**Hand-over after the visit to the car-accessory chain**

The customer wants a scissor jack for changing a wheel at the roadside, sold with its own loose handle. Drivers use it alone, on firm, level ground, often on wet and salted roads. It lives in the boot. They expect 100,000 a year.

**Load and travel**
- It must go under a sill at 130 mm and raise it to at least 380 mm.
- The car's springs hand over the weight gradually. The jack must lift 600 kg from 150 mm, 1,200 kg from 200 mm and 2,000 kg from 270 mm up, all measured at the top of the pad.
- The car must stay up with the handle taken off.
- The pad must stay within 2° of parallel to the ground, loaded or not.
- Expect 200 lifts in ten years.

**The user**
- Hand force is at most 200 N. A hard pull of 250 N must not bend the handle.
- Beside a kerb there may be only 30° of free swing. Raising and lowering must both work there.

**What it meets**
- The sill has a welded flange up to 10 mm thick that hangs down 9 mm. The sill itself should rest on the pad, and its paint must survive.
- Many cars carry a crank with a hook of 10 mm round rod. It should turn our jack if the handle is lost.

**Size, mass and price**
- Folded, the jack fits a space 500 mm long, 110 mm wide and 130 mm high. The handle lies beside it and is at most 450 mm long.
- Jack and handle together weigh at most 4.5 kg.
- The customer's shelf price leaves us about €15 a set at the factory gate. He compares offers to the cent, so treat this as firm.

---

## What the load asks of the screw

With load W and arms at angle a, the screw pulls W / tan a and each arm carries W / (2 sin a). The pad's top stands 85 mm + 340 mm × sin a above the ground, with arms of 170 mm between pivots.

| Pad height | Load | Arm angle | Screw pull | Force per arm |
|---|---|---|---|---|
| 150 mm | 600 kg | 11° | 30 kN | 15 kN |
| 200 mm | 1,200 kg | 20° | 33 kN | 17 kN |
| 270 mm | 2,000 kg | 33° | 30 kN | 18 kN |

So I size the screw for 33 kN and the arms for 18 kN.

The arms swing from 5.5° to 83.5°, which puts the pad between 118 and 423 mm. Arms of 150 mm would pull the screw less, but would end at 383 mm, with 3 mm left for a foot that sinks in. I take 170 mm.

## Choices weighed

| Question | Taken | Rejected, and why |
|---|---|---|
| Keeping the pad level | Two pivots at each end, 34 mm apart, with meshing teeth on the arms | One shared pivot at each end: base and saddle could tip about it |
| Screw thrust | Needle bearing | Plain washer: 33 kN × 0.12 × 11.5 mm adds 45 N m and brings the hand to about 275 N |
| Turning the screw | Reversible ratchet wrench | Fixed lever: at 150 mm the screw is 59 mm above the ground, so a 300 mm lever can't go round |
| Nut | Thread cut straight into the steel cross pin | Bronze insert: one more piece and dearer metal, which €15 hardly allows and 200 lifts shouldn't need |

## A thread that holds by itself

The thread is Tr14 × 2. Its lead angle is atan(2 / (π × 13)) = 2.8°, so it locks down to a friction of about 0.047. Tr14 × 3 would lock only down to 0.074, and grease may come down to about 0.08: too close under a car. The thread gets molybdenum grease, not a slippery dry-film paste.

At a friction of 0.12 the torque is 33 kN × 6.5 mm × tan 9.9° = 37 N m, or about 125 N with the hand 300 mm from the axis.

The 11.5 mm core carries 320 MPa in tension and 125 MPa in shear, about 385 MPa combined. That calls for tempered 42CrMo4. The nut has about twelve turns, and their flanks bear about 70 MPa. That is high for steel on steel, and whether it lasts 200 lifts is to be tested.

## Getting the thrust past the arms

The inner arms leave 30 mm between their eyes, and the bearing is 30 mm across. A spacer therefore carries it out to 22.5 mm from the pin's axis, just beyond the eyes' 22 mm radius. The spacer's top and the screw's shoulder are both 29 mm across and back the whole needle track.

## Arms that mesh with their own kind

The teeth on one wall of an arm stand half a pitch from those on the other. Two like arms then mesh face to face, and one die serves left and right. The price decides this.

Under load an arm moves 0.3 mm along itself as the rivet's play closes in both holes. The teeth are set back by that amount, so the rivets carry the thrust. Each 10 mm rivet is in double shear: 9 kN / 78.5 mm² = 115 MPa.

The arms are ribbed channels of 3 mm sheet. At 5 mm, the four would gain about 1 kg and break the mass limit.

## The two stops

At the bottom, a last tooth butts on the other arm's heel. At the top, the nut pin meets a 44 mm sleeve on the screw, before the arms reach vertical.

## Pad and sill

The rubber pad has a slot 12 mm wide and 10 mm deep, so the 9 mm flange goes in and the sill rests on the tread. Under a heavy car 17.5 mm of rubber would squash by more than the 1 mm to spare, and the flange would then bear on the slot's floor too. So the steel insert rises beside the slot to 1 mm below the rubber's top, and rubber 1 mm thick can't squash by 1 mm. The tread on top adds as much room as it can lose. The insert's 5 mm floor stiffens the saddle's flat roof.

## The wrench

Eighteen teeth give a new catch every 20°. A rocking pawl with two teeth reverses the drive, held either way by a ball and spring. Two 2 mm plates carry the force, and a plastic core fills the space between them.

At 250 N the narrow neck sees 250 N × 251 mm = 63 N m. Two plates 19 mm wide have 241 mm³ of section modulus, which gives 260 MPa. The handle leans 5° away from the jack to give the hand room.

The wheel's slot fits the screw's flat eye, 28 mm wide and 6.5 mm thick. The eye's 12 mm hole takes the spare crank's hook.

## Pieces, materials and processes

| Piece | Material | Process at 100,000 a year | What it asks of the shape |
|---|---|---|---|
| Base | S355, 4 mm | Blanked, drawn, trimmed, pierced; powder coated | Large radii, no undercut |
| Arms, saddle | S355, 3 and 4 mm | Progressive die; powder coated | One gauge per piece, reliefs at bend ends |
| Pivot rivets | 23MnB4 | Cold headed, painted | A soft tail to upset |
| Trunnions (cross pins) | 42CrMo4, tempered bar | Parted off, flat machined, drilled; one threaded; phosphated | Stock diameter |
| Lead screw | 42CrMo4, tempered bar | One end forged, then turned and threaded; phosphated | Draft on the eye |
| Spacer | C10C | Cold formed, zinc plated | Plain round steps |
| Sleeve | S355 tube | Sawn, zinc plated, rolled on | Stock wall |
| Pad and insert | Natural rubber, sintered steel | Insert pressed and sintered, pad compression moulded over it | Slight draft on the pad, the insert's outlines along the pressing direction |
| Wrench core | PP | Injection moulded | Even walls, draft, slides for the windows |
| Wrench plates | C45, 2 mm | Blanked, pierced, bent, painted | Holes clear of edges |
| Wrench rivets | 23MnB4 | Cold headed, plated | A shoulder, so the core isn't squeezed |
| Wheel, pawl | Sintered steel | Pressed, sintered, hardened | Outlines along the pressing direction |
| Spring | Stainless 304 | Coiled | Room for its coils |

Bought: an AXK 1730 needle bearing with two AS 1730 washers (39.5 kN static), a 5 mm ball and two M5 × 10 pad screws.

## Order of assembly

1. Mesh the lower arms in the base and set two rivets. Do the same with the upper arms and saddle, then screw on the pad.
2. Overlap the arms' eyes, push in the trunnions and stake their ends.
3. Slide bearing and spacer onto the screw. Pass it through the plain trunnion and the sleeve into the nut. Roll the sleeve into the screw's neck, and grease everything that moves.
4. Lay the core on the back plate. Add pawl, wheel, ball, spring and front plate, and set five rivets.

## Check against the brief

| Target | Verdict |
|---|---|
| 130 mm closed, 380 mm raised | Met: 118 and 423 mm; the flange of a sill at 130 mm hangs at 121 mm |
| 600 / 1,200 / 2,000 kg by height | Shown for the screw: 33 kN at most, plus some pivot friction, gives about 385 MPa against its yield of about 750 MPa. Not yet shown for the bearing: 33 kN is below its 39.5 kN, but its washers may mark above about 24 kN until the screw's shoulder is thicker. Not shown for the arms at 18 kN and the cross pins at 33 kN: their bending is to be worked out |
| Holds with the handle off | To be tested: it holds above a friction of 0.047, and grease may come down to about 0.08 |
| Pad within 2° | Missed: estimated 0.5° loaded, but 2.1° when rocked empty near the bottom, and more as paint wears. The play in rivet holes and teeth must shrink until the pad keeps within 2° with the paint worn off; how much is to be worked out |
| 200 lifts | To be tested: thread and bearing |
| 200 N; 250 N pull | Met: about 125 N; 260 MPa in the plates, which yield at about 350 MPa |
| 30° swing, both directions | Met under load: a catch every 20°, plus about 3° of play on the eye. Without load the screw may turn back with the handle, so it is spun by hand |
| Flange | Met by calculation: in the 12 × 10 mm slot it has 10 − 9 = 1 mm to spare, and the 1 mm of rubber over the insert can't squash to nothing |
| Spare hook | Met: 12 mm hole |
| Sill paint; wet and salt | To be tested |
| Folded space | Met: 448 × 96 × 118 mm |
| Handle 450 mm | Met: 393 mm, long for a boot, but a shorter one needs more force |
| 4.5 kg | Met as drawn: about 3.9 kg, above my own aim of 3.3 kg because the gauges suit the full 2 t. Arms of 4 mm would add about 0.5 kg, which leaves so little that the changed jack must be weighed |
| €15 | Not costed, which must be done before release; like arms, the steel nut and a screw that needs no quench serve it |

Weak spots:
- Nothing limits the hand. About 150 N already brings the bearing to its 39.5 kN, so a label on the base, which isn't in the model yet, must give load by height: 600 kg from 150 mm, 1,200 kg from 200 mm and 2,000 kg from 270 mm. A hand at 250 N pulls about 66 kN, or 87 kN where grease brings the friction down to 0.08: screw, bearing, both cross pins, rivets and arms must still hold the car then, to be worked out and tested, perhaps with arms of 4 mm sheet, as 5 mm is too heavy.
- The bearing is open, and only grease keeps dirt out. Its washers may mark above about 24 kN, as the shoulder dishes slightly. It must become thicker until they stay flat at 33 kN, and the bearing needs a cover against dirt and salt.
- The arm teeth are short stubs. They want level ground and a load in the middle of the pad. Drivers will miss the middle, and at 270 mm 2 t at the pad's edge, 25 mm off, presses the teeth with 490 N m × 143 mm / (319 mm × 17 mm) = 13 kN, more than a tooth of 3 mm sheet can bear. They must become larger and thicker until this load can't bend them or make them skip: their room in base and saddle is to be worked out, and the teeth tested.
- At 100 N m, a third more than a 250 N pull gives, the wrench plates reach about 350 MPa, which is their yield.
- Pumping is slow: 200 to 270 mm takes about 17 turns.
- The thin rubber over the insert bears up to about 22 MPa at 2 t, and its life is to be tested: worn through, it would put steel against the sill's paint.

## Before this jack may hold a car

The model below doesn't yet have the smaller play in rivet holes and teeth, the larger arm teeth, the load label, the bearing's cover and thicker shoulder, or whatever a 250 N pull proves to ask of screw, bearing, cross pins, rivets and arms. All of them hold up its release.

design.py (build123d, millimetres) builds the pieces and their assembly, and ends with product, the parts list, where each made piece names the folder of its shop programs. Its other words: bodies: what moves as one, the first standing still; joins: how the copies of a body hold; joints: a tree, each at 0 in the pose drawn; loose: taken away before the rest moves; stops: copies that meet at the end of a range; loops: pins that close a linkage; couples: gears, screws, belts and cables; followers: pushed along until they touch; springs: their two ends; order: each copy with the way it comes from, and how far; show: about six seconds of the product at work; set: formed after fitting; carries: the load of its use; yearly: how many are made in a year; spec: the ratings, loads, sizes and flows of such a product; lead: screwed in along its way.

FILE: design.py
"""Scissor car jack, 2 t, with its ratchet wrench."""
from math import acos, asin, cos, degrees, radians, sin, tan

from build123d import *



# Linkage
ARM = 170  # pivot to trunnion
PIVOT_X, PIVOT_Z = 17, 27  # the base's pivots; the saddle's are as far apart
LOWEST, HIGHEST = 5.5, 83.5  # the arms' slope at the two stops
PLAY = 0.4  # between painted walls
PIN_D, PIN_HOLE, PIN_HEAD_D, PIN_HEAD_H, COLLAR_H = 10, 10.3, 13, 2.2, 1.5

# Arms: x from pivot to eye, z toward the open side
ARM_T, ARM_BEND = 3, 2.5  # gauge for the rated load
LOWER_Y, UPPER_Y = 24, 18  # half widths
ARM_BACK, ARM_EDGE = -16, {LOWER_Y: 10.5, UPPER_Y: 13}
ARM_FOLD = ARM_BACK + ARM_T + ARM_BEND  # where a wall begins
WEB_FROM, WEB_TO, NOTCH_L = 6, {LOWER_Y: 147, UPPER_Y: 150}, 7
TONGUE_W, TONGUE_L = 17, 7
HANG_D, HANG_X = 7, {LOWER_Y: (36, 118), UPPER_Y: (36,)}
EYE_R, EYE_HOLE, EYE_TAPER = 22, 28.4, 138
EYE_COLLAR_H = (LOWER_Y - ARM_T - PLAY - UPPER_Y) / 2  # the collars of a lower and an upper eye face each other
RIB_X, RIB_L, RIB_W, RIB_H = 83, 115, 3, 1.5
LIP_X, LIP_ROOT, LIP_ANGLE, LIP_LEG = (22, 133), ARM_EDGE[LOWER_Y], 35, 3.1  # the lower arms' turned edge is a taller tab, short of teeth and eye
TOOTH_PITCH = 36
TOOTH = [(17.4, -2.5, 7), (21.1, 0, 1.7), (17.4, 2.5, 7), (11.4, 3.7, 1.9)]  # a stub tooth's corners and their radii: flank, tip, flank, root
TOOTH_SET = PIN_HOLE - PIN_D  # the teeth stand back toward the eye by the rivet's play in both its holes, so that they run free when the load has taken it up
TEETH = {-1: range(62, 207, TOOTH_PITCH), 1: range(80, 189, TOOTH_PITCH)}  # half a pitch apart on the two walls, so that like arms mesh
HEEL = {-1: [(-12, -10, 3)], 1: [(-18, -4.4, 1.3), (-18, -11, 2)]}  # when the jack is shut, a last tooth butts on the other arm's heel

# Base, saddle and pad
BASE_T, BASE_BEND = 4, 4
BASE_L, BASE_W, BASE_H, BASE_Y = 141, 96, 38.5, LOWER_Y + PLAY + BASE_T
WAIST_X, FLARE_X, CHEEK_X, TOE_X, TOE_H = 29, 62, 32, 65, 10
SADDLE_T, SADDLE_BEND = 4, 3.2
SADDLE_L, SADDLE_TOP, SADDLE_SKIRT, SADDLE_CORNER, SADDLE_Y = 55, 35, 9.5, 4, UPPER_Y + PLAY + SADDLE_T
PAD_L, PAD_W, PAD_H, SILL_W, SILL_DEPTH = 50, 38, 22.5, 12, 10
TREAD_H, TREAD_L, TREAD_W, TREAD_PITCH = 0.6, 4.2, 4.8, (6, 7)
RECESS_X, RECESS_D = 15.5, 10
INSERT_T, INSERT_SKIN = 5, 1.5  # the pad's steel core bridges the saddle's flat roof, which alone would sag under the sill
INSERT_COVER, INSERT_BORE = 1, 12  # it rises beside the slot, under rubber too thin to squash by the 1 mm that the flange has to spare
PAD_SCREW_D, PAD_SCREW_L, PAD_SCREW_HOLE, PAD_COLLAR_H = 5, 10, 5.5, 0.8

# Trunnions and lead screw: z along the screw, from the plain trunnion toward the ring
TRUNNION_D, TRUNNION_L, TRUNNION_FLAT, TRUNNION_CHAMFER, TRUNNION_BORE = 28, 56, 10, 0.8, 14.5
STAKE_W, STAKE_L, STAKE_H = 4, 1.5, 1.2
THREAD_D, LEAD, CORE_D, NUT_MINOR, NUT_MAJOR, FLANK, GROOVE_TIP = 14, 2, 11.5, 12, 14.5, 15, 0.64  # Tr14 x 2, ISO 2904, fit 7H/7e
TIP_Z, TIP_CHAMFER = -387, 1.9
THREAD_Z, RUN_OUT = -57, 1.8  # the thread runs out into the full bar, inside the sleeve
NECK_Z, NECK_R, NECK_D, BEAD_DEPTH = -49, 3, 12.4, 1.05  # a shallow round neck, into which the sleeve is rolled
SLEEVE_D, SLEEVE_T, SLEEVE_Z = 20, 2.5, -TRUNNION_D / 2 - 0.3
SPACER_D, SPACER_L = 25, 12.5
SPACER_BORE, SPACER_FOOT, SPACER_FLARE = 17.3, 3, 3  # its foot closes in to the trunnion's bore, and its top widens to back the whole of the bearing's track
BEARING_BORE, BEARING_OD, TRACK_D, WASHER_T, NEEDLE_D, NEEDLE_L, NEEDLES = 17, 30, 29, 1, 2, 4, 24  # AXK 1730 between two AS 1730, 39.5 kN static
BEARING_Z, BEARING_H = TRUNNION_FLAT + SPACER_L, NEEDLE_D + 2 * WASHER_T
SEAT_D, SEAT_Z, SEAT_CONE = BEARING_BORE - 0.03, TRUNNION_FLAT + 7, 3  # it centres washers, cage and spacer
SHOULDER_Z, SHOULDER_L, SHOULDER_CONE = BEARING_Z + BEARING_H, 5.8, 10
RELIEF_R = 0.5  # a half-round relief at the shoulder lets the sharp-edged washer lie flat, and is no wider than it is thick
RING_Z, RING_D, RING_END, RING_HOLE, RING_T, FORGE_DRAFT = 41, 28, 12.5, 12, 6.5, 7

# Wrench: x from the wheel toward the tail, z away from the jack
WRENCH_T, PLATE_T, RIM, PLATE_GAP = 10, 2, 2, 0.15
INSIDE = WRENCH_T / 2 - PLATE_T
HEAD_R, GRIP_R = 23, 9.5
RIVET_X = NOSE_X, PAWL_X, NECK_X, MIDDLE_X, TAIL_X = (-31, 33, 76, 198, 340)
WRENCH_SIDE = [(TAIL_X + GRIP_R, GRIP_R, 9), (45, GRIP_R, 25), (-6.6, 26.3, HEAD_R), (-20.7, 11.7, 8), (NOSE_X - 8, 5.3, 6.8)]  # tail, neck, head, nose
RIVET_PLAY, RIVET_HEAD_D, RIVET_HEAD_H = 0.2, 11.2, 2.5
RIVET_D, RIVET_TAIL_D = 7, 5  # the back plate is set against a shoulder, so that core, wheel and pawl aren't squeezed
DOME_R = (RIVET_HEAD_D**2 / 4 + RIVET_HEAD_H**2) / (2 * RIVET_HEAD_H)
CRANK_X, CRANK, CRANK_R = 85, 5, 20  # the handle leans away from the jack
CORE_WEB, CORE_DRAFT, CORE_CORNER, BOSS_D, BOSS_HOLE = 2, 3.2, 0.6, 10.6, 7.6
CORE_SLACK = 1  # the long core may shrink or grow by so much: its tail clears the plates, and the handle's rivets pass through slots
CORE_RIB_T, CORE_RIB_X = 1.2, (106, 136, 167, 226, 254, 283, 311)
WINDOW_X, WINDOW_H = (20, 44), 5.4
HUB_D, HUB_HOLE, HUB_PROUD, HUB_CHAMFER = 32.7, 33, 1, 0.6
HUB_LAND = 0.2  # the chamfer ends in a flat, so that its punch has no feather edge
SLOT, CROSS_SLOT, SLOT_R, SLOT_BORE = (RING_D + 0.6, RING_T + 0.6), (22, 4.5), 2, 14
WHEEL_T, WHEEL_TEETH, WHEEL_ROOT, WHEEL_TIP, WHEEL_GAP, WHEEL_FLANK, WHEEL_FILLET = 5.7, 18, 20.4, 22.4, 2.6, 20, 1.2
PAWL_T, ROCK = 5, 12  # it rocks so far to either side: one tooth raises, the other lowers
PAWL_PEAK = (11.2, 0, 0.6)  # the ball bears on one side of it or the other
PAWL_SIDE = [(6.5, 4.8, 2), (10.4, 10.4, 1), (1, 14, 20), (-8.6, 20, 1),  # heel and finger: the idle side's finger stands 4 proud, and pressed flush it is past centre
             (-10.6, 16.5, 1), (-13.2, 14.4, WHEEL_FILLET), (-12.5, 12, WHEEL_FILLET), (-9.8, 11.9, 1), (-8.5, 5, 6)]  # tooth and throat
BALL_D, BALL_X, CHAMBER_X, CHANNEL_X, CHANNEL_W = 5, 45.45, 46, (44.5, 70.5), 5.2
SPRING_D, SPRING_WIRE, SPRING_X = 4.8, 0.6, BALL_X + 1.75
SPRING_L = CHANNEL_X[1] - SPRING_X

HANDLE_DROOP, RING_TURN = 8, 18
SPAN = LEAD * (167.5 + RING_TURN / 360)  # between the trunnions
SLOPE = degrees(acos((SPAN / 2 - PIVOT_X) / ARM))
SCREW_Z = PIVOT_Z + ARM * sin(radians(SLOPE))
TOP_Z = 2 * SCREW_Z - PIVOT_Z
SHUT_SPAN, RAISED_SPAN = (2 * (PIVOT_X + ARM * cos(radians(slope))) for slope in (LOWEST, HIGHEST))
SLEEVE_L = RAISED_SPAN - TRUNNION_D / 2 + SLEEVE_Z  # the nut runs against it at full height

LOW, HIGH = (Align.CENTER, Align.CENTER, Align.MIN), (Align.CENTER, Align.CENTER, Align.MAX)
CRANKED = Pos(CRANK_X) * Rot(0, -CRANK, 0) * Pos(-CRANK_X)
MITRE = Plane.YZ.offset(CRANK_X).rotated((0, -CRANK / 2, 0))


def rounded(corners):
    """A face from corners (x, y, radius), counter-clockwise."""
    with BuildSketch(mode=Mode.PRIVATE) as outline:
        with BuildLine():
            FilletPolyline([c[:2] for c in corners], radius=[c[2] for c in corners], close=True)
        make_face()
    return outline.sketch


def about_x(corners):
    return corners + [(x, -y, r) for x, y, r in corners[::-1]]


def about_y(corners):
    return corners + [(-x, y, r) for x, y, r in corners[::-1]]


def turned(x, y, angle):
    return tuple(Vector(x, y).rotate(Axis.Z, angle))[:2]


def lathed(corners):
    """A solid of revolution about z from corners (r, z, radius)."""
    with BuildPart(mode=Mode.PRIVATE) as body:
        revolve(Plane.XZ * rounded(corners), Axis.Z)
    return body.part


def wall_outline(half, side):
    """An arm's wall: a toothed sector at the pivot, a round eye at the trunnion."""
    teeth = [(*turned(x, y, angle), r) for angle in TEETH[side] for x, y, r in TOOTH]
    teeth = [(x + TOOTH_SET, y, r) for x, y, r in teeth]
    edge, slit = ARM_EDGE[half], WEB_TO[half] + ARM_T + 0.5  # a relief at the end of the bend
    x, z = turned(0, EYE_R, degrees(asin((EYE_R - edge) / (ARM - EYE_TAPER))))
    with BuildSketch(mode=Mode.PRIVATE) as wall:  # teeth and eye have a plain edge, without a turned rim
        with Locations((ARM, 0)):
            Circle(EYE_R)
        split(bisect_by=Plane.YZ.offset(slit))
        add(rounded([(WEB_FROM, ARM_FOLD, 0), (slit, ARM_FOLD, 2.5), (slit, ARM_BACK, 1.3), (ARM - 8, ARM_BACK - 3, 0), (ARM + x, z, 0),
                     (EYE_TAPER, edge, 20), (teeth[1][0] + 5, edge, 3), *teeth[1:-2], *HEEL[side]]))
        with Locations((ARM, 0)):
            Circle(EYE_HOLE / 2, mode=Mode.SUBTRACT)
    return wall.sketch


def web_outline(half):
    """The flat of an arm's back: a tongue at the pivot, a notch for the screw, holes to hang it by."""
    y, tongue, end = half - ARM_T - ARM_BEND, TONGUE_W / 2, WEB_TO[half]
    with BuildSketch(mode=Mode.PRIVATE) as web:
        add(rounded(about_x([(end - NOTCH_L, y - 3, 8), (end, y - 0.5, 0), (end, y, 0), (WEB_FROM, y, 0), (WEB_FROM, tongue, 3), (WEB_FROM - TONGUE_L, tongue, 3)])))
        with Locations([(x, 0) for x in HANG_X[half]]):
            Circle(HANG_D / 2, mode=Mode.SUBTRACT)
    return web.sketch


def arm(half):
    bend = half - ARM_T - ARM_BEND
    with BuildPart() as part:
        extrude(Plane.XY.offset(ARM_BACK) * web_outline(half), ARM_T, dir=(0, 0, 1))
        for side in (-1, 1):
            outer = Plane((0, side * half, 0), (1, 0, 0), (0, -side, 0))  # looks into the channel
            extrude(Plane.XZ.offset(-side * half) * wall_outline(half, side), ARM_T, dir=outer.z_dir)
            with BuildSketch(Plane.XY.offset(ARM_FOLD)), Locations((WEB_FROM, side * (half - ARM_T / 2))):
                Rectangle(WEB_TO[half] - WEB_FROM, ARM_T, align=(Align.MIN, Align.CENTER))
            revolve(axis=Axis((0, side * bend, ARM_FOLD), (-side, 0, 0)), revolution_arc=90)
            for depth, mode in ((ARM_T, Mode.ADD), (0, Mode.SUBTRACT)):  # rib
                with BuildSketch(outer.offset(depth)), Locations((RIB_X, 0)):
                    SlotOverall(RIB_L + 2 * RIB_H, RIB_W + 2 * RIB_H)
                extrude(amount=RIB_H, taper=45, mode=mode)
            eye = outer * Pos(ARM) if half == LOWER_Y else outer * Pos(ARM, 0, ARM_T) * Rot(180, 0, 0)
            for place, hole, high in ((outer, PIN_HOLE, COLLAR_H), (eye, EYE_HOLE, EYE_COLLAR_H)):  # holes with collars
                with Locations(place):
                    Cylinder((hole + ARM_T) / 2, ARM_T + high, align=LOW)
                    Cylinder(hole / 2, ARM_T + high, align=LOW, mode=Mode.SUBTRACT)
            if half == LOWER_Y:  # turned edge
                with BuildSketch(Plane.XY.offset(LIP_ROOT)) as root, Locations((sum(LIP_X) / 2, side * (half - ARM_T / 2))):
                    Rectangle(LIP_X[1] - LIP_X[0], ARM_T)
                axis = Axis((0, side * bend, LIP_ROOT), (side, 0, 0))
                revolve(axis=axis, revolution_arc=LIP_ANGLE)
                extrude(root.sketch.rotate(axis, LIP_ANGLE), LIP_LEG)
    return part.part


def make_lower_arm():
    return arm(LOWER_Y)


def make_upper_arm():
    return arm(UPPER_Y)


def tray(inset, height):
    """The base's waisted body, inset from its outside, and longer than it is trimmed."""
    with BuildPart(mode=Mode.PRIVATE) as body:
        with BuildSketch(Plane.XY.offset(inset)):
            add(rounded(about_x(about_y([(BASE_L / 2 + 20, BASE_W / 2, 12), (FLARE_X, BASE_W / 2, 30), (WAIST_X, BASE_Y, 20)]))))
            offset(amount=-inset)
        extrude(amount=height - inset)
        fillet(body.edges().group_by(Axis.Z)[0], BASE_BEND + BASE_T - inset)
    return body.part


def make_base():
    with BuildPart() as base:
        add(tray(0, BASE_H + 1))
        add(tray(BASE_T, BASE_H + 2), mode=Mode.SUBTRACT)
        with BuildSketch(Plane.XZ):
            add(rounded(about_y([(BASE_L / 2, -1, 0), (BASE_L / 2, TOE_H, 2), (TOE_X, TOE_H, 6), (CHEEK_X, BASE_H, 25)])))
            with Locations((-PIVOT_X, PIVOT_Z), (PIVOT_X, PIVOT_Z)):
                Circle(PIN_HOLE / 2, mode=Mode.SUBTRACT)
        extrude(amount=BASE_W, both=True, mode=Mode.INTERSECT)
    return base.part


def make_saddle():
    with BuildPart() as saddle:
        with BuildSketch(Plane.YZ):
            RectangleRounded(2 * SADDLE_Y, 2 * SADDLE_TOP, SADDLE_BEND + SADDLE_T)
            offset(amount=-SADDLE_T, mode=Mode.SUBTRACT)
        extrude(amount=SADDLE_L / 2, both=True)
        with BuildSketch(Plane.XZ):
            with Locations((0, SADDLE_TOP - SADDLE_SKIRT)):
                RectangleRounded(SADDLE_L, 2 * SADDLE_TOP, SADDLE_CORNER)
            with GridLocations(2 * PIVOT_X, 0, 2, 1):
                Circle(PIN_HOLE / 2, mode=Mode.SUBTRACT)
        extrude(amount=SADDLE_Y, both=True, mode=Mode.INTERSECT)
        with Locations((0, 0, SADDLE_TOP)), GridLocations(2 * RECESS_X, 0, 2, 1):  # tapped collars for the pad
            Cylinder((PAD_SCREW_D + SADDLE_T) / 2, SADDLE_T + PAD_COLLAR_H, align=HIGH)
            Hole(PAD_SCREW_D / 2)
    return saddle.part


def pivot_rivet(grip):
    # as set: the tail is upset to a head like the first
    head = PIN_HEAD_D / 2
    return lathed(about_x([(PIN_D / 2, grip, 0), (head, grip, 0), (head, grip + PIN_HEAD_H, 1), (0, grip + PIN_HEAD_H, 0)]))


def make_base_rivet():
    return pivot_rivet(BASE_Y)


def make_saddle_rivet():
    return pivot_rivet(SADDLE_Y)


def insert_outline():
    return rounded(about_x(about_y([(PAD_L / 2 - INSERT_SKIN, PAD_W / 2 - INSERT_SKIN, 2.5)])))


def make_pad_insert():
    """A floor on the saddle, and beside the slot two lands, bored for the screws' heads."""
    with BuildPart(mode=Mode.PRIVATE) as insert:
        extrude(insert_outline(), PAD_H - INSERT_COVER)
        with Locations((0, 0, INSERT_T)):
            Box(SILL_W + 2 * INSERT_SKIN, PAD_W, PAD_H, align=LOW, mode=Mode.SUBTRACT)
        with Locations((0, 0, INSERT_T)), GridLocations(2 * RECESS_X, 0, 2, 1):
            Cylinder(INSERT_BORE / 2, PAD_H, align=LOW, mode=Mode.SUBTRACT)
        with GridLocations(2 * RECESS_X, 0, 2, 1):
            Hole(PAD_SCREW_HOLE / 2)
    return insert.part


def make_pad():
    with BuildPart() as pad:
        with BuildSketch():
            RectangleRounded(PAD_L, PAD_W, 2.5)
        extrude(amount=PAD_H, taper=0.5)
        with BuildSketch(Plane.XZ), Locations((0, PAD_H)):
            RectangleRounded(SILL_W, 2 * SILL_DEPTH, 1.5)
        extrude(amount=PAD_W, both=True, mode=Mode.SUBTRACT)
        fillet(pad.edges().group_by(Axis.Z)[-1], 0.8)
        with BuildSketch(Plane.XY.offset(PAD_H)), GridLocations(2 * RECESS_X, 0, 2, 1):
            for columns, rows in ((3, 5), (2, 4)):
                with GridLocations(*TREAD_PITCH, columns, rows):
                    Polygon((TREAD_L / 2, 0), (0, TREAD_W / 2), (-TREAD_L / 2, 0), (0, -TREAD_W / 2))
        extrude(amount=TREAD_H)
        add(make_pad_insert(), mode=Mode.SUBTRACT)
        with GridLocations(2 * RECESS_X, 0, 2, 1):
            Hole(RECESS_D / 2)
    return pad.part


def make_pad_screw():
    """ISO 7045 pan head."""
    r, head, high = PAD_SCREW_D / 2, 4.75, 3.7
    with BuildPart() as screw:
        add(lathed([(0, -PAD_SCREW_L, 0), (r, -PAD_SCREW_L, 0.5), (r, 0, 0), (head, 0, 0), (head, high, 2), (0, high, 0)]))
        with Locations((0, 0, high)), PolarLocations(0, 2, angular_range=180):
            Box(4.8, 1, 4.6, mode=Mode.SUBTRACT)
    return screw.part


def thread_grooves(root, crest, first, last):
    """The turns of a trapezoidal groove that narrows from the radius `crest` to the radius `root`."""
    mouth = GROOVE_TIP / 2 + abs(crest - root) * tan(radians(FLANK))
    section = Face(Wire.make_polygon([(root, 0, -GROOVE_TIP / 2), (crest, 0, -mouth), (crest, 0, mouth), (root, 0, GROOVE_TIP / 2)]))
    turn = Solid.sweep(section, Edge.make_helix(LEAD, LEAD, root), is_frenet=True)
    return [Pos(Z=k * LEAD) * turn for k in range(first // LEAD - 1, last // LEAD + 2)]


def trunnion(bore, staked):
    r, seat = TRUNNION_D / 2, LOWER_Y + PLAY
    notch = TRUNNION_L / 2 - seat - STAKE_L
    with BuildPart(mode=Mode.PRIVATE) as pin:
        Cylinder(r, TRUNNION_L, rotation=(90, 0, 0))
        chamfer(pin.edges().filter_by(GeomType.CIRCLE), TRUNNION_CHAMFER)
        split(bisect_by=Plane.XY.offset(TRUNNION_FLAT), keep=Keep.BOTTOM)
        Hole(bore / 2)
        if staked:  # three lugs are raised at each end, outside the lower arm's eyes
            with Locations([Rot(0, angle, end) for angle in (90, 180, 270) for end in (0, 180)]):
                with Locations((0, seat + STAKE_L / 2, r)):
                    Box(STAKE_W, STAKE_L, 2 * STAKE_H)
                with Locations((0, (TRUNNION_L - notch) / 2, r)):
                    Box(STAKE_W, notch, 2 * STAKE_H * STAKE_L / notch, mode=Mode.SUBTRACT)
    return pin.part


def make_plain_trunnion(staked=True):
    return trunnion(TRUNNION_BORE, staked)


def make_nut_trunnion(staked=True):
    with BuildPart() as nut:
        add(trunnion(NUT_MINOR, staked))
        add(thread_grooves(NUT_MAJOR / 2, NUT_MINOR / 2 - 0.2, -TRUNNION_D // 2, TRUNNION_FLAT), mode=Mode.SUBTRACT)
    return nut.part


def drive_end():
    """The screw's upset end: a shoulder, and a flat ring whose edges are parallel inside the wrench."""
    r, ring, top = TRACK_D / 2, RING_D / 2, SHOULDER_Z + SHOULDER_L
    with BuildPart(mode=Mode.PRIVATE) as end:
        with BuildSketch(Plane.YZ):
            add(rounded(about_y([(ring, SHOULDER_Z + 0.5, 0), (ring, RING_Z + RING_END, RING_END)])))
            with Locations((0, RING_Z)):
                Circle(RING_HOLE / 2, mode=Mode.SUBTRACT)
        extrude(amount=RING_T / 2)
        draft(end.faces().filter_by(Axis.X, reverse=True), Plane.YZ, FORGE_DRAFT)
        fillet(end.edges().group_by(Axis.X)[-1], 1.5)
        mirror(about=Plane.YZ)
        add(lathed([(0, SHOULDER_Z, 0), (r, SHOULDER_Z, 0), (r, top - r * tan(radians(SHOULDER_CONE)), 1.5), (0, top, 0)]))
    return end.part

def make_lead_screw():
    r, seat, plain = THREAD_D / 2, SEAT_D / 2, THREAD_Z + RUN_OUT
    shank = [(0, plain - r), (r, plain), (r, SEAT_Z - SEAT_CONE), (seat, SEAT_Z), (seat, SHOULDER_Z), (0, SHOULDER_Z)]
    with BuildPart() as screw:
        add(lathed([(0, TIP_Z, 0), (r - TIP_CHAMFER, TIP_Z, 0), (r, TIP_Z + TIP_CHAMFER, 0), (r, plain, 0), (0, plain, 0)]))
        add(thread_grooves(CORE_D / 2, r + 0.2, TIP_Z, THREAD_Z), mode=Mode.SUBTRACT)
        add(lathed([(*corner, 0) for corner in shank]))
        with Locations((0, 0, NECK_Z)):
            Torus(NECK_D / 2 + NECK_R, NECK_R, mode=Mode.SUBTRACT)
        add(drive_end())
        with Locations((0, 0, SHOULDER_Z - RELIEF_R)):
            Torus(seat, RELIEF_R, mode=Mode.SUBTRACT)
    return screw.part


def make_sleeve(crimped=True):
    r = SLEEVE_D / 2
    with BuildPart() as sleeve:
        with Locations((0, 0, SLEEVE_Z)):
            Cylinder(r, SLEEVE_L, align=HIGH)
            Hole(r - SLEEVE_T)
        if crimped:  # a bead is rolled in all round
            with Locations((0, 0, NECK_Z)):
                Torus(NECK_D / 2 + NECK_R, NECK_R)
                Cylinder(r, 2 * SLEEVE_L, mode=Mode.INTERSECT)
                Torus(r - BEAD_DEPTH + NECK_R, NECK_R, mode=Mode.SUBTRACT)
    return sleeve.part

def make_spacer():
    foot, bore, r, flange = TRUNNION_BORE / 2, SPACER_BORE / 2, SPACER_D / 2, TRACK_D / 2
    return lathed([(foot, 0, 0), (r, 0, 0.5), (r, SPACER_L - SPACER_FLARE - 1, 0), (flange, SPACER_L - 1, 0), (flange, SPACER_L, 0),
                   (bore, SPACER_L, 0), (bore, SPACER_FOOT + SEAT_CONE, 0), (foot, SPACER_FOOT, 0)])


def bearing_washer(z):
    with BuildPart() as washer, Locations((0, 0, z)):
        Cylinder(BEARING_OD / 2, WASHER_T, align=LOW)
        Cylinder(BEARING_BORE / 2, WASHER_T, align=LOW, mode=Mode.SUBTRACT)
    return washer.part


def make_housing_washer():
    return bearing_washer(0)


def make_needle_cage():
    with BuildPart() as cage, Locations((0, 0, BEARING_H / 2)):
        Cylinder(BEARING_OD / 2, 0.8 * NEEDLE_D)
        Hole(BEARING_BORE / 2)
        with PolarLocations((BEARING_BORE + BEARING_OD) / 4, NEEDLES):
            Cylinder(NEEDLE_D / 2, NEEDLE_L, rotation=(0, 90, 0))
    return cage.part


def make_shaft_washer():
    return bearing_washer(BEARING_H - WASHER_T)


def wrench_outline(grow=0, longer=0):
    (x, y, r), *rest = WRENCH_SIDE
    with BuildSketch(mode=Mode.PRIVATE) as outline:
        add(rounded(about_x([(x + longer, y, r), *rest])))
        offset(amount=grow)
    return outline.sketch


def plate_setback(z):
    """From the crank to where the bend of the plate at this height begins."""
    return (z + PLATE_T + CRANK_R) * tan(radians(CRANK / 2))


def wrench_plate(z, rivet):
    with BuildPart() as straight:
        extrude(Pos(Z=z) * wrench_outline(), PLATE_T)
        Hole(HUB_HOLE / 2, WRENCH_T)
        with Locations([(x, 0) for x in RIVET_X]):
            Hole((rivet + RIVET_PLAY) / 2, WRENCH_T)
    start, end = CRANK_X - plate_setback(z), CRANK_X + plate_setback(z)
    with BuildPart() as plate:
        add(straight.part.split(Plane.YZ.offset(start), Keep.BOTTOM))
        revolve(plate.faces().sort_by(Axis.X)[-1], Axis((start, 0, z + PLATE_T + CRANK_R), (0, -1, 0)), CRANK)
        add(CRANKED * straight.part.split(Plane.YZ.offset(end), Keep.TOP))
    return plate.part


def make_front_plate():
    return wrench_plate(INSIDE, RIVET_D)


def make_back_plate():
    return wrench_plate(-WRENCH_T / 2, RIVET_TAIL_D)


def cranked(straight):
    return straight.split(MITRE, Keep.BOTTOM) + (CRANKED * straight).split(MITRE, Keep.TOP)


def bosses(d):
    """Round in the head, drawn out along the handle."""
    with BuildSketch(mode=Mode.PRIVATE) as spots:
        with Locations((NOSE_X, 0), (NECK_X, 0)):
            Circle(d / 2)
        with Locations((MIDDLE_X, 0), (TAIL_X, 0)):
            SlotCenterToCenter(2 * CORE_SLACK, d)
    return spots.sketch


def make_core():
    recess = wrench_outline(PLATE_GAP, CORE_SLACK)
    with BuildSketch() as channel, Locations((CHANNEL_X[0], 0)):  # the walls round ball and spring
        Rectangle(NECK_X - CHANNEL_X[0], CHANNEL_W + 2 * CORE_WEB, align=(Align.MIN, Align.CENTER))
    with BuildSketch() as pockets:  # what bosses, ribs and channel leave free
        add(recess)
        add([bosses(BOSS_D), channel.sketch], mode=Mode.SUBTRACT)
        with Locations([(x, 0) for x in RIVET_X + CORE_RIB_X if x != PAWL_X]):
            Rectangle(CORE_RIB_T, 2 * HEAD_R, mode=Mode.SUBTRACT)
        offset(amount=-CORE_CORNER)
        offset(amount=CORE_CORNER)
    with BuildSketch() as chamber:  # open right through for wheel, pawl, ball and spring
        add(recess)
        with Locations((CHAMBER_X, 0)):
            Rectangle(CHAMBER_X + HEAD_R, 4 * HEAD_R, align=(Align.MAX, Align.CENTER), mode=Mode.INTERSECT)
        add(channel.sketch, mode=Mode.SUBTRACT)
        Rectangle(CHANNEL_X[1], CHANNEL_W, align=(Align.MIN, Align.CENTER))
        add(bosses(BOSS_HOLE))
    with BuildPart() as core:
        extrude(wrench_outline(RIM, CORE_SLACK), WRENCH_T / 2)
        draft(core.faces().filter_by(Axis.Z, reverse=True), Plane.XY, CORE_DRAFT)
        fillet(core.edges().group_by(Axis.Z)[-1], 0.6)
        for room, floor in ((recess, INSIDE), (pockets.sketch, CORE_WEB / 2), (chamber.sketch, 0)):
            for face in room.faces():
                pocket = Solid.extrude(Pos(Z=floor) * face, (0, 0, WRENCH_T - floor))
                add(pocket.draft(pocket.faces().filter_by(Axis.Z, reverse=True), Plane.XY, -CORE_DRAFT), mode=Mode.SUBTRACT)
        mirror(about=Plane.XY)
        with Locations((sum(WINDOW_X) / 2, 0)):
            Box(WINDOW_X[1] - WINDOW_X[0], 4 * HEAD_R, WINDOW_H, mode=Mode.SUBTRACT)
    return cranked(core.part)


def wheel_outline():
    depth = WHEEL_TIP + 1 - WHEEL_ROOT
    with BuildSketch(mode=Mode.PRIVATE) as teeth:
        Circle(WHEEL_TIP)
        gap = rounded(about_x([(depth, WHEEL_GAP / 2 + depth * tan(radians(WHEEL_FLANK)), 0), (0, WHEEL_GAP / 2, WHEEL_FILLET)]))
        with PolarLocations(WHEEL_ROOT, WHEEL_TEETH):
            add(gap, mode=Mode.SUBTRACT)
    return teeth.sketch


def wheel_slots():
    with BuildSketch(mode=Mode.PRIVATE) as slots:
        RectangleRounded(*SLOT, SLOT_R)
        RectangleRounded(*CROSS_SLOT, SLOT_R, rotation=90)
        Circle(SLOT_BORE / 2)
    return slots.sketch


def make_ratchet_wheel():
    with BuildPart() as wheel:
        with Locations((0, 0, -WRENCH_T / 2)):
            Cylinder(HUB_D / 2, WRENCH_T + HUB_PROUD - HUB_CHAMFER, align=LOW)
        with BuildSketch(wheel.faces().sort_by(Axis.Z)[-1]):
            Circle(HUB_D / 2 - HUB_LAND)
        extrude(amount=HUB_CHAMFER, taper=45)
        extrude(wheel_outline(), WHEEL_T / 2, both=True)
        extrude(wheel_slots(), WRENCH_T, both=True, mode=Mode.SUBTRACT)
    return wheel.part


def pawl_outline():
    return rounded([PAWL_PEAK, *about_x(PAWL_SIDE)])


def make_pawl():
    with BuildPart() as pawl:
        extrude(pawl_outline(), PAWL_T / 2, both=True)
        Hole((RIVET_D + RIVET_PLAY) / 2)
    return pawl.part


def make_wrench_rivet():
    """A shoulder rivet as set, with a dome at each end."""
    with BuildPart() as rivet:
        with Locations((0, 0, WRENCH_T / 2 + RIVET_HEAD_H - DOME_R)):
            Sphere(DOME_R)
        split(bisect_by=Plane.XY.offset(WRENCH_T / 2))
        mirror(about=Plane.XY)
        Cylinder(RIVET_TAIL_D / 2, WRENCH_T)
        with Locations((0, 0, -INSIDE)):
            Cylinder(RIVET_D / 2, WRENCH_T - PLATE_T, align=LOW)
    return rivet.part


def make_ball():
    with BuildPart() as ball:
        Sphere(BALL_D / 2)
    return ball.part


def make_spring():
    with BuildPart() as spring:
        Cylinder(SPRING_D / 2, SPRING_L, align=LOW)
        Hole(SPRING_D / 2 - SPRING_WIRE)
    return spring.part


# Where things stand
RIGHT, LEFT = Location(), Rot(0, 0, 180)
LOWER = Pos(PIVOT_X, 0, PIVOT_Z) * Rot(0, -SLOPE, 0)
UPPER = Pos(PIVOT_X, 0, TOP_Z) * Rot(0, SLOPE, 0) * Rot(180, 0, 0)
DRIVE = Pos(SPAN / 2, 0, SCREW_Z) * Rot(0, 90, 0)
NUT = DRIVE * Pos(Z=-SPAN) * Rot(180, 0, 0)
SCREW, THRUST = DRIVE * Rot(0, 0, RING_TURN), DRIVE * Pos(Z=BEARING_Z)
WRENCH = DRIVE * Pos(Z=SHOULDER_Z + SHOULDER_L - SLOT_BORE / 2 * tan(radians(SHOULDER_CONE)) + WRENCH_T / 2) * Rot(0, 0, HANDLE_DROOP - 90)

if __name__ == "__main__":
    lower_arm, upper_arm, base_rivet, saddle_rivet = make_lower_arm(), make_upper_arm(), make_base_rivet(), make_saddle_rivet()
    pad_screw, wrench_rivet = make_pad_screw(), make_wrench_rivet()
    assembly = Compound(children=[
        Location() * make_base(),  # Base-1
        *[side * LOWER * lower_arm for side in (RIGHT, LEFT)],  # Lower arm
        *[side * UPPER * upper_arm for side in (RIGHT, LEFT)],  # Upper arm
        *[Location((x, 0, PIVOT_Z), (90, 0, 0)) * base_rivet for x in (PIVOT_X, -PIVOT_X)],  # Base rivet
        Pos(Z=TOP_Z) * make_saddle(),  # Saddle-1
        *[Location((x, 0, TOP_Z), (90, 0, 0)) * saddle_rivet for x in (PIVOT_X, -PIVOT_X)],  # Saddle rivet
        Pos(Z=TOP_Z + SADDLE_TOP) * make_pad(),  # Pad-1
        Pos(Z=TOP_Z + SADDLE_TOP) * make_pad_insert(),  # Pad insert-1
        *[Pos(x, 0, TOP_Z + SADDLE_TOP + INSERT_T) * pad_screw for x in (RECESS_X, -RECESS_X)],  # Pad screw
        DRIVE * make_plain_trunnion(),  # Plain trunnion-1
        NUT * make_nut_trunnion(),  # Nut trunnion-1
        SCREW * make_lead_screw(),  # Lead screw-1
        SCREW * make_sleeve(),  # Sleeve-1
        DRIVE * Pos(Z=TRUNNION_FLAT) * make_spacer(),  # Spacer-1
        THRUST * make_housing_washer(),  # Housing washer-1
        THRUST * make_needle_cage(),  # Needle cage-1
        THRUST * make_shaft_washer(),  # Shaft washer-1
        WRENCH * make_core(),  # Core-1
        WRENCH * make_front_plate(),  # Front plate-1
        WRENCH * make_back_plate(),  # Back plate-1
        *[WRENCH * (CRANKED if x > CRANK_X else Location()) * Pos(x) * wrench_rivet for x in RIVET_X],  # Wrench rivet
        WRENCH * Rot(0, 0, RING_TURN - HANDLE_DROOP) * make_ratchet_wheel(),  # Ratchet wheel-1
        WRENCH * Pos(PAWL_X) * Rot(0, 0, -ROCK) * make_pawl(),  # Pawl-1
        WRENCH * Pos(BALL_X) * make_ball(),  # Ball-1
        WRENCH * Pos(SPRING_X) * Rot(0, 90, 0) * make_spring(),  # Spring-1
    ])

X, Y, Z, FRONT, NUT_WAY = [1, 0, 0], [0, 1, 0], [0, 0, 1], [0, -1, 0], [-1, 0, 0]
SWING = [LOWEST - SLOPE, HIGHEST - SLOPE]
TURNS = [(SPAN - span) / LEAD * 360 for span in (SHUT_SPAN, RAISED_SPAN)]
STROKE, RIDING, RUN_UP = 2 * 360 / WHEEL_TEETH, 8, 120 * 360
WRENCH_RIVETS = [f"Wrench rivet-{n + 1}" for n in range(len(RIVET_X))]
ORANGE, S355, C45, ALLOY = "#f25708 paint", "structural steel S355", "steel C45", "alloy steel 42CrMo4"  # the pressings are of the cold-forming grade S355MC, which bends on 0.5 t
C10C, BOLT_STEEL = "cold-heading steel C10C", "bolt steel 23MnB4"
BEARING = {"bought": "needle thrust bearing AXK 1730 with two washers AS 1730", "material": "bearing steel 100Cr6", "finish": "ground steel"}


def hinge(name, on, moves, place, axis, **more):
    return {"name": name, "type": "hinge", "on": on, "moves": moves, "at": place.position, "axis": axis, **more}


def on_wrench(x, y=0):
    return (WRENCH * Pos(x, y)).position


def pump(n):
    """Stroke n: the handle goes up with the screw, and comes back with the pawl riding over the teeth."""
    return [{"move": {"screw": n * STROKE}, "seconds": 0.5}, {"move": {"ratchet": (n - 1) * STROKE + 4, "pawl": RIDING}, "seconds": 0.1, "steady": True},
            {"move": {"ratchet": n * STROKE}, "seconds": 0.3, "steady": True}, {"move": {"pawl": 0}, "seconds": 0.1}]


product = {
    "name": "Scissor jack, 2 t, with ratchet wrench",
    "yearly": 100000,
    "pieces": {
        "Base": {"folder": "base", "material": S355, "finish": ORANGE},
        "Lower arm": {"folder": "lower_arm", "material": S355, "finish": ORANGE},
        "Upper arm": {"folder": "upper_arm", "material": S355, "finish": ORANGE},
        "Saddle": {"folder": "saddle", "material": S355, "finish": ORANGE},
        "Base rivet": {"folder": "base_rivet", "material": BOLT_STEEL, "finish": ORANGE, "set": True},
        "Saddle rivet": {"folder": "saddle_rivet", "material": BOLT_STEEL, "finish": ORANGE, "set": True},
        "Pad": {"folder": "pad", "material": "rubber NR", "finish": "black rubber"},
        "Pad insert": {"folder": "pad_insert", "material": "sintered steel", "finish": "blackened steel"},
        "Pad screw": {"bought": f"ISO7045 M{PAD_SCREW_D}x{PAD_SCREW_L}", "finish": "blackened steel"},  # with a locking patch
        "Plain trunnion": {"folder": "plain_trunnion", "material": ALLOY, "finish": "blackened steel", "set": True},  # both from 42CrMo4+QT bar
        "Nut trunnion": {"folder": "nut_trunnion", "material": ALLOY, "finish": "blackened steel", "set": True},
        "Lead screw": {"folder": "lead_screw", "material": ALLOY, "finish": "blackened steel"},  # screw and nut are phosphated to hold molybdenum grease; bearing, pivots and teeth are greased too
        "Sleeve": {"folder": "sleeve", "material": S355, "finish": "zinc steel", "set": True},
        "Spacer": {"folder": "spacer", "material": C10C, "finish": "zinc steel"},
        "Housing washer": BEARING, "Needle cage": BEARING, "Shaft washer": BEARING,
        "Core": {"folder": "core", "material": "PP", "finish": "#ffd400 plastic"},
        "Front plate": {"folder": "front_plate", "material": C45, "finish": "#333333 paint"},
        "Back plate": {"folder": "back_plate", "material": C45, "finish": "#333333 paint"},
        "Wrench rivet": {"folder": "wrench_rivet", "material": BOLT_STEEL, "finish": "chrome", "set": True},
        "Ratchet wheel": {"folder": "ratchet_wheel", "material": "sintered steel", "finish": "bright steel"},
        "Pawl": {"folder": "pawl", "material": "sintered steel", "finish": "bright steel"},
        "Ball": {"bought": f"BALL {BALL_D}"},
        "Spring": {"folder": "spring", "material": "stainless steel 304", "finish": "stainless steel"},
    },
    "bodies": {
        "base": ["Base-1", "Base rivet-1", "Base rivet-2"],
        "right lower arm": ["Lower arm-1"], "left lower arm": ["Lower arm-2"],
        "right upper arm": ["Upper arm-1"], "left upper arm": ["Upper arm-2"],
        "saddle": ["Saddle-1", "Saddle rivet-1", "Saddle rivet-2", "Pad-1", "Pad insert-1", "Pad screw-1", "Pad screw-2"],
        "trunnion": ["Plain trunnion-1", "Spacer-1", "Housing washer-1"],
        "nut": ["Nut trunnion-1"],
        "screw": ["Lead screw-1", "Sleeve-1", "Shaft washer-1"],
        "cage": ["Needle cage-1"],
        "wheel": ["Ratchet wheel-1"],
        "handle": ["Core-1", "Front plate-1", "Back plate-1", "Spring-1", *WRENCH_RIVETS],
        "pawl": ["Pawl-1"], "ball": ["Ball-1"],
    },
    "joins": [*[[f"{piece} rivet-{n}", f"{piece}-1", "stake"] for piece in ("Base", "Saddle") for n in (1, 2)],
              ["Pad-1", "Pad insert-1", "overmould"], ["Sleeve-1", "Lead screw-1", "crimp"],
              *[[rivet, "Back plate-1", "stake"] for rivet in WRENCH_RIVETS]],
    "joints": [
        hinge("left foot", "base", "left lower arm", LEFT * LOWER, Y, range=SWING),
        hinge("right foot", "base", "right lower arm", LOWER, FRONT, range=SWING),
        hinge("nut pivot", "left lower arm", "nut", NUT, FRONT, range=SWING),
        hinge("trunnion pivot", "right lower arm", "trunnion", DRIVE, Y, range=SWING),
        hinge("right elbow", "trunnion", "right upper arm", DRIVE, Y, range=SWING),
        hinge("right top", "right upper arm", "saddle", UPPER, FRONT, range=SWING),
        hinge("left top", "saddle", "left upper arm", LEFT * UPPER, FRONT, range=SWING),
        {"name": "screw", "type": "screw", "on": "nut", "moves": "screw", "at": NUT.position, "axis": NUT_WAY, "pitch": LEAD, "range": TURNS},
        hinge("cage", "trunnion", "cage", THRUST, X),  # it rolls on at half the screw's speed
        {"name": "wrench", "type": "slide", "on": "screw", "moves": "wheel", "at": WRENCH.position, "axis": X, "range": [0, 30], "loose": True},
        hinge("ratchet", "wheel", "handle", WRENCH, X, after={"pawl": RIDING}, holds_by="hand"),  # on the return stroke the teeth lift the pawl by themselves
        hinge("pawl", "handle", "pawl", WRENCH * Pos(PAWL_X), X, range=[0, 2 * ROCK], holds_by=["Ball-1", "Pawl-1"]),
        {"name": "detent", "type": "slide", "on": "handle", "moves": "ball", "at": on_wrench(BALL_X), "axis": on_wrench(1) - on_wrench(0), "range": [0, 1.5]},
    ],
    "loops": [{"between": ["trunnion", "screw"], "at": DRIVE.position, "axis": X},
              {"between": ["left upper arm", "nut"], "at": NUT.position, "axis": Y}],
    "couples": [{"follows": "right foot", "drive": "left foot", "ratio": 1, "between": ["Lower arm-1", "Lower arm-2"]},
                {"follows": "left top", "drive": "right top", "ratio": 1, "between": ["Upper arm-2", "Upper arm-1"]}],
    "followers": [{"joint": "detent", "between": ["Ball-1", "Pawl-1"], "toward": -1}],
    "springs": [{"copy": "Spring-1", "from": ["ball", on_wrench(SPRING_X)], "to": ["handle", on_wrench(CHANNEL_X[1])]}],
    "stops": [{"joint": "screw", "at": TURNS[0], "between": ["Lower arm-1", "Lower arm-2"]},
              {"joint": "screw", "at": TURNS[0], "between": ["Upper arm-1", "Upper arm-2"]},
              {"joint": "screw", "at": TURNS[1], "between": ["Nut trunnion-1", "Sleeve-1"]},
              *[{"joint": "pawl", "at": at, "between": ["Pawl-1", "Ratchet wheel-1"]} for at in (0, 2 * ROCK)]],
    "order": [
        {"put": ["Base-1"]},
        {"group": "lower arms", "steps": [{"put": ["Lower arm-1"]}, {"put": ["Lower arm-2"], "from": NUT_WAY, "travel": 30}]},
        {"put": ["@lower arms"], "from": Z, "travel": 50},
        {"put": ["Base rivet-1", "Base rivet-2"], "from": FRONT, "travel": 75},
        {"group": "top", "steps": [
            {"put": ["Upper arm-1"]}, {"put": ["Upper arm-2"], "from": NUT_WAY, "travel": 30},
            {"put": ["Saddle-1"], "from": Z, "travel": 50},
            {"put": ["Saddle rivet-1", "Saddle rivet-2"], "from": FRONT, "travel": 65},
            {"group": "pad", "steps": [{"put": ["Pad insert-1"]}, {"put": ["Pad-1"], "from": Z, "travel": 25}]},  # it is moulded on
            {"put": ["@pad"], "from": Z, "travel": 10},
            {"put": ["Pad screw-1", "Pad screw-2"], "from": Z, "travel": 35}]},
        {"put": ["@top"], "from": Z, "travel": 70},
        {"put": ["Plain trunnion-1", "Nut trunnion-1"], "from": FRONT, "travel": 65},
        {"put": ["Sleeve-1"], "path": [[-90, 0, 0], [0, -60, 0]]},
        {"group": "screw", "steps": [
            {"put": ["Lead screw-1"]},
            {"put": ["Shaft washer-1", "Needle cage-1", "Housing washer-1"], "from": NUT_WAY, "travel": 425},
            {"put": ["Spacer-1"], "from": NUT_WAY, "travel": 415}]},
        {"put": ["@screw"], "from": X, "travel": 420, "lead": LEAD, "at": DRIVE.position},
        {"group": "wrench", "steps": [
            {"put": ["Back plate-1"]},
            {"put": ["Core-1"], "from": X, "travel": 20},
            {"put": ["Pawl-1"], "path": [on_wrench(*move) - on_wrench(0) for move in ((-0.4, 1.1), (-1.6, 1.1), (0, 15), (3, 8.3), (4, 1.5), (0, 25))]},  # through a window
            *[{"put": [copy], "from": X, "travel": 20} for copy in ("Ratchet wheel-1", "Ball-1", "Spring-1", "Front plate-1")],
            {"put": WRENCH_RIVETS[:3], "from": X, "travel": 25},
            {"put": WRENCH_RIVETS[3:], "from": Plane(WRENCH * CRANKED).z_dir, "travel": 25}]},
        {"put": ["@wrench"], "from": X, "travel": 35},
    ],
    "show": [*pump(1), *pump(2), {"move": {"pawl": RIDING}, "seconds": 0.1},
             {"move": {"screw": RUN_UP, "ratchet": RUN_UP}, "seconds": 3, "steady": True},
             {"move": {"pawl": 2 * ROCK}, "seconds": 0.4}, {"move": {"screw": RUN_UP - STROKE / 2}, "seconds": 0.5}],
    "carries": [{"on": ["Pad-1"], "newtons": 19600}],
    "spec": {"grams": 3300, "loads": [{"joint": "ratchet", "newton_metres": 100}]},  # the pawl and both plates carry this torque, and the core only backs onto the plates' edges
}
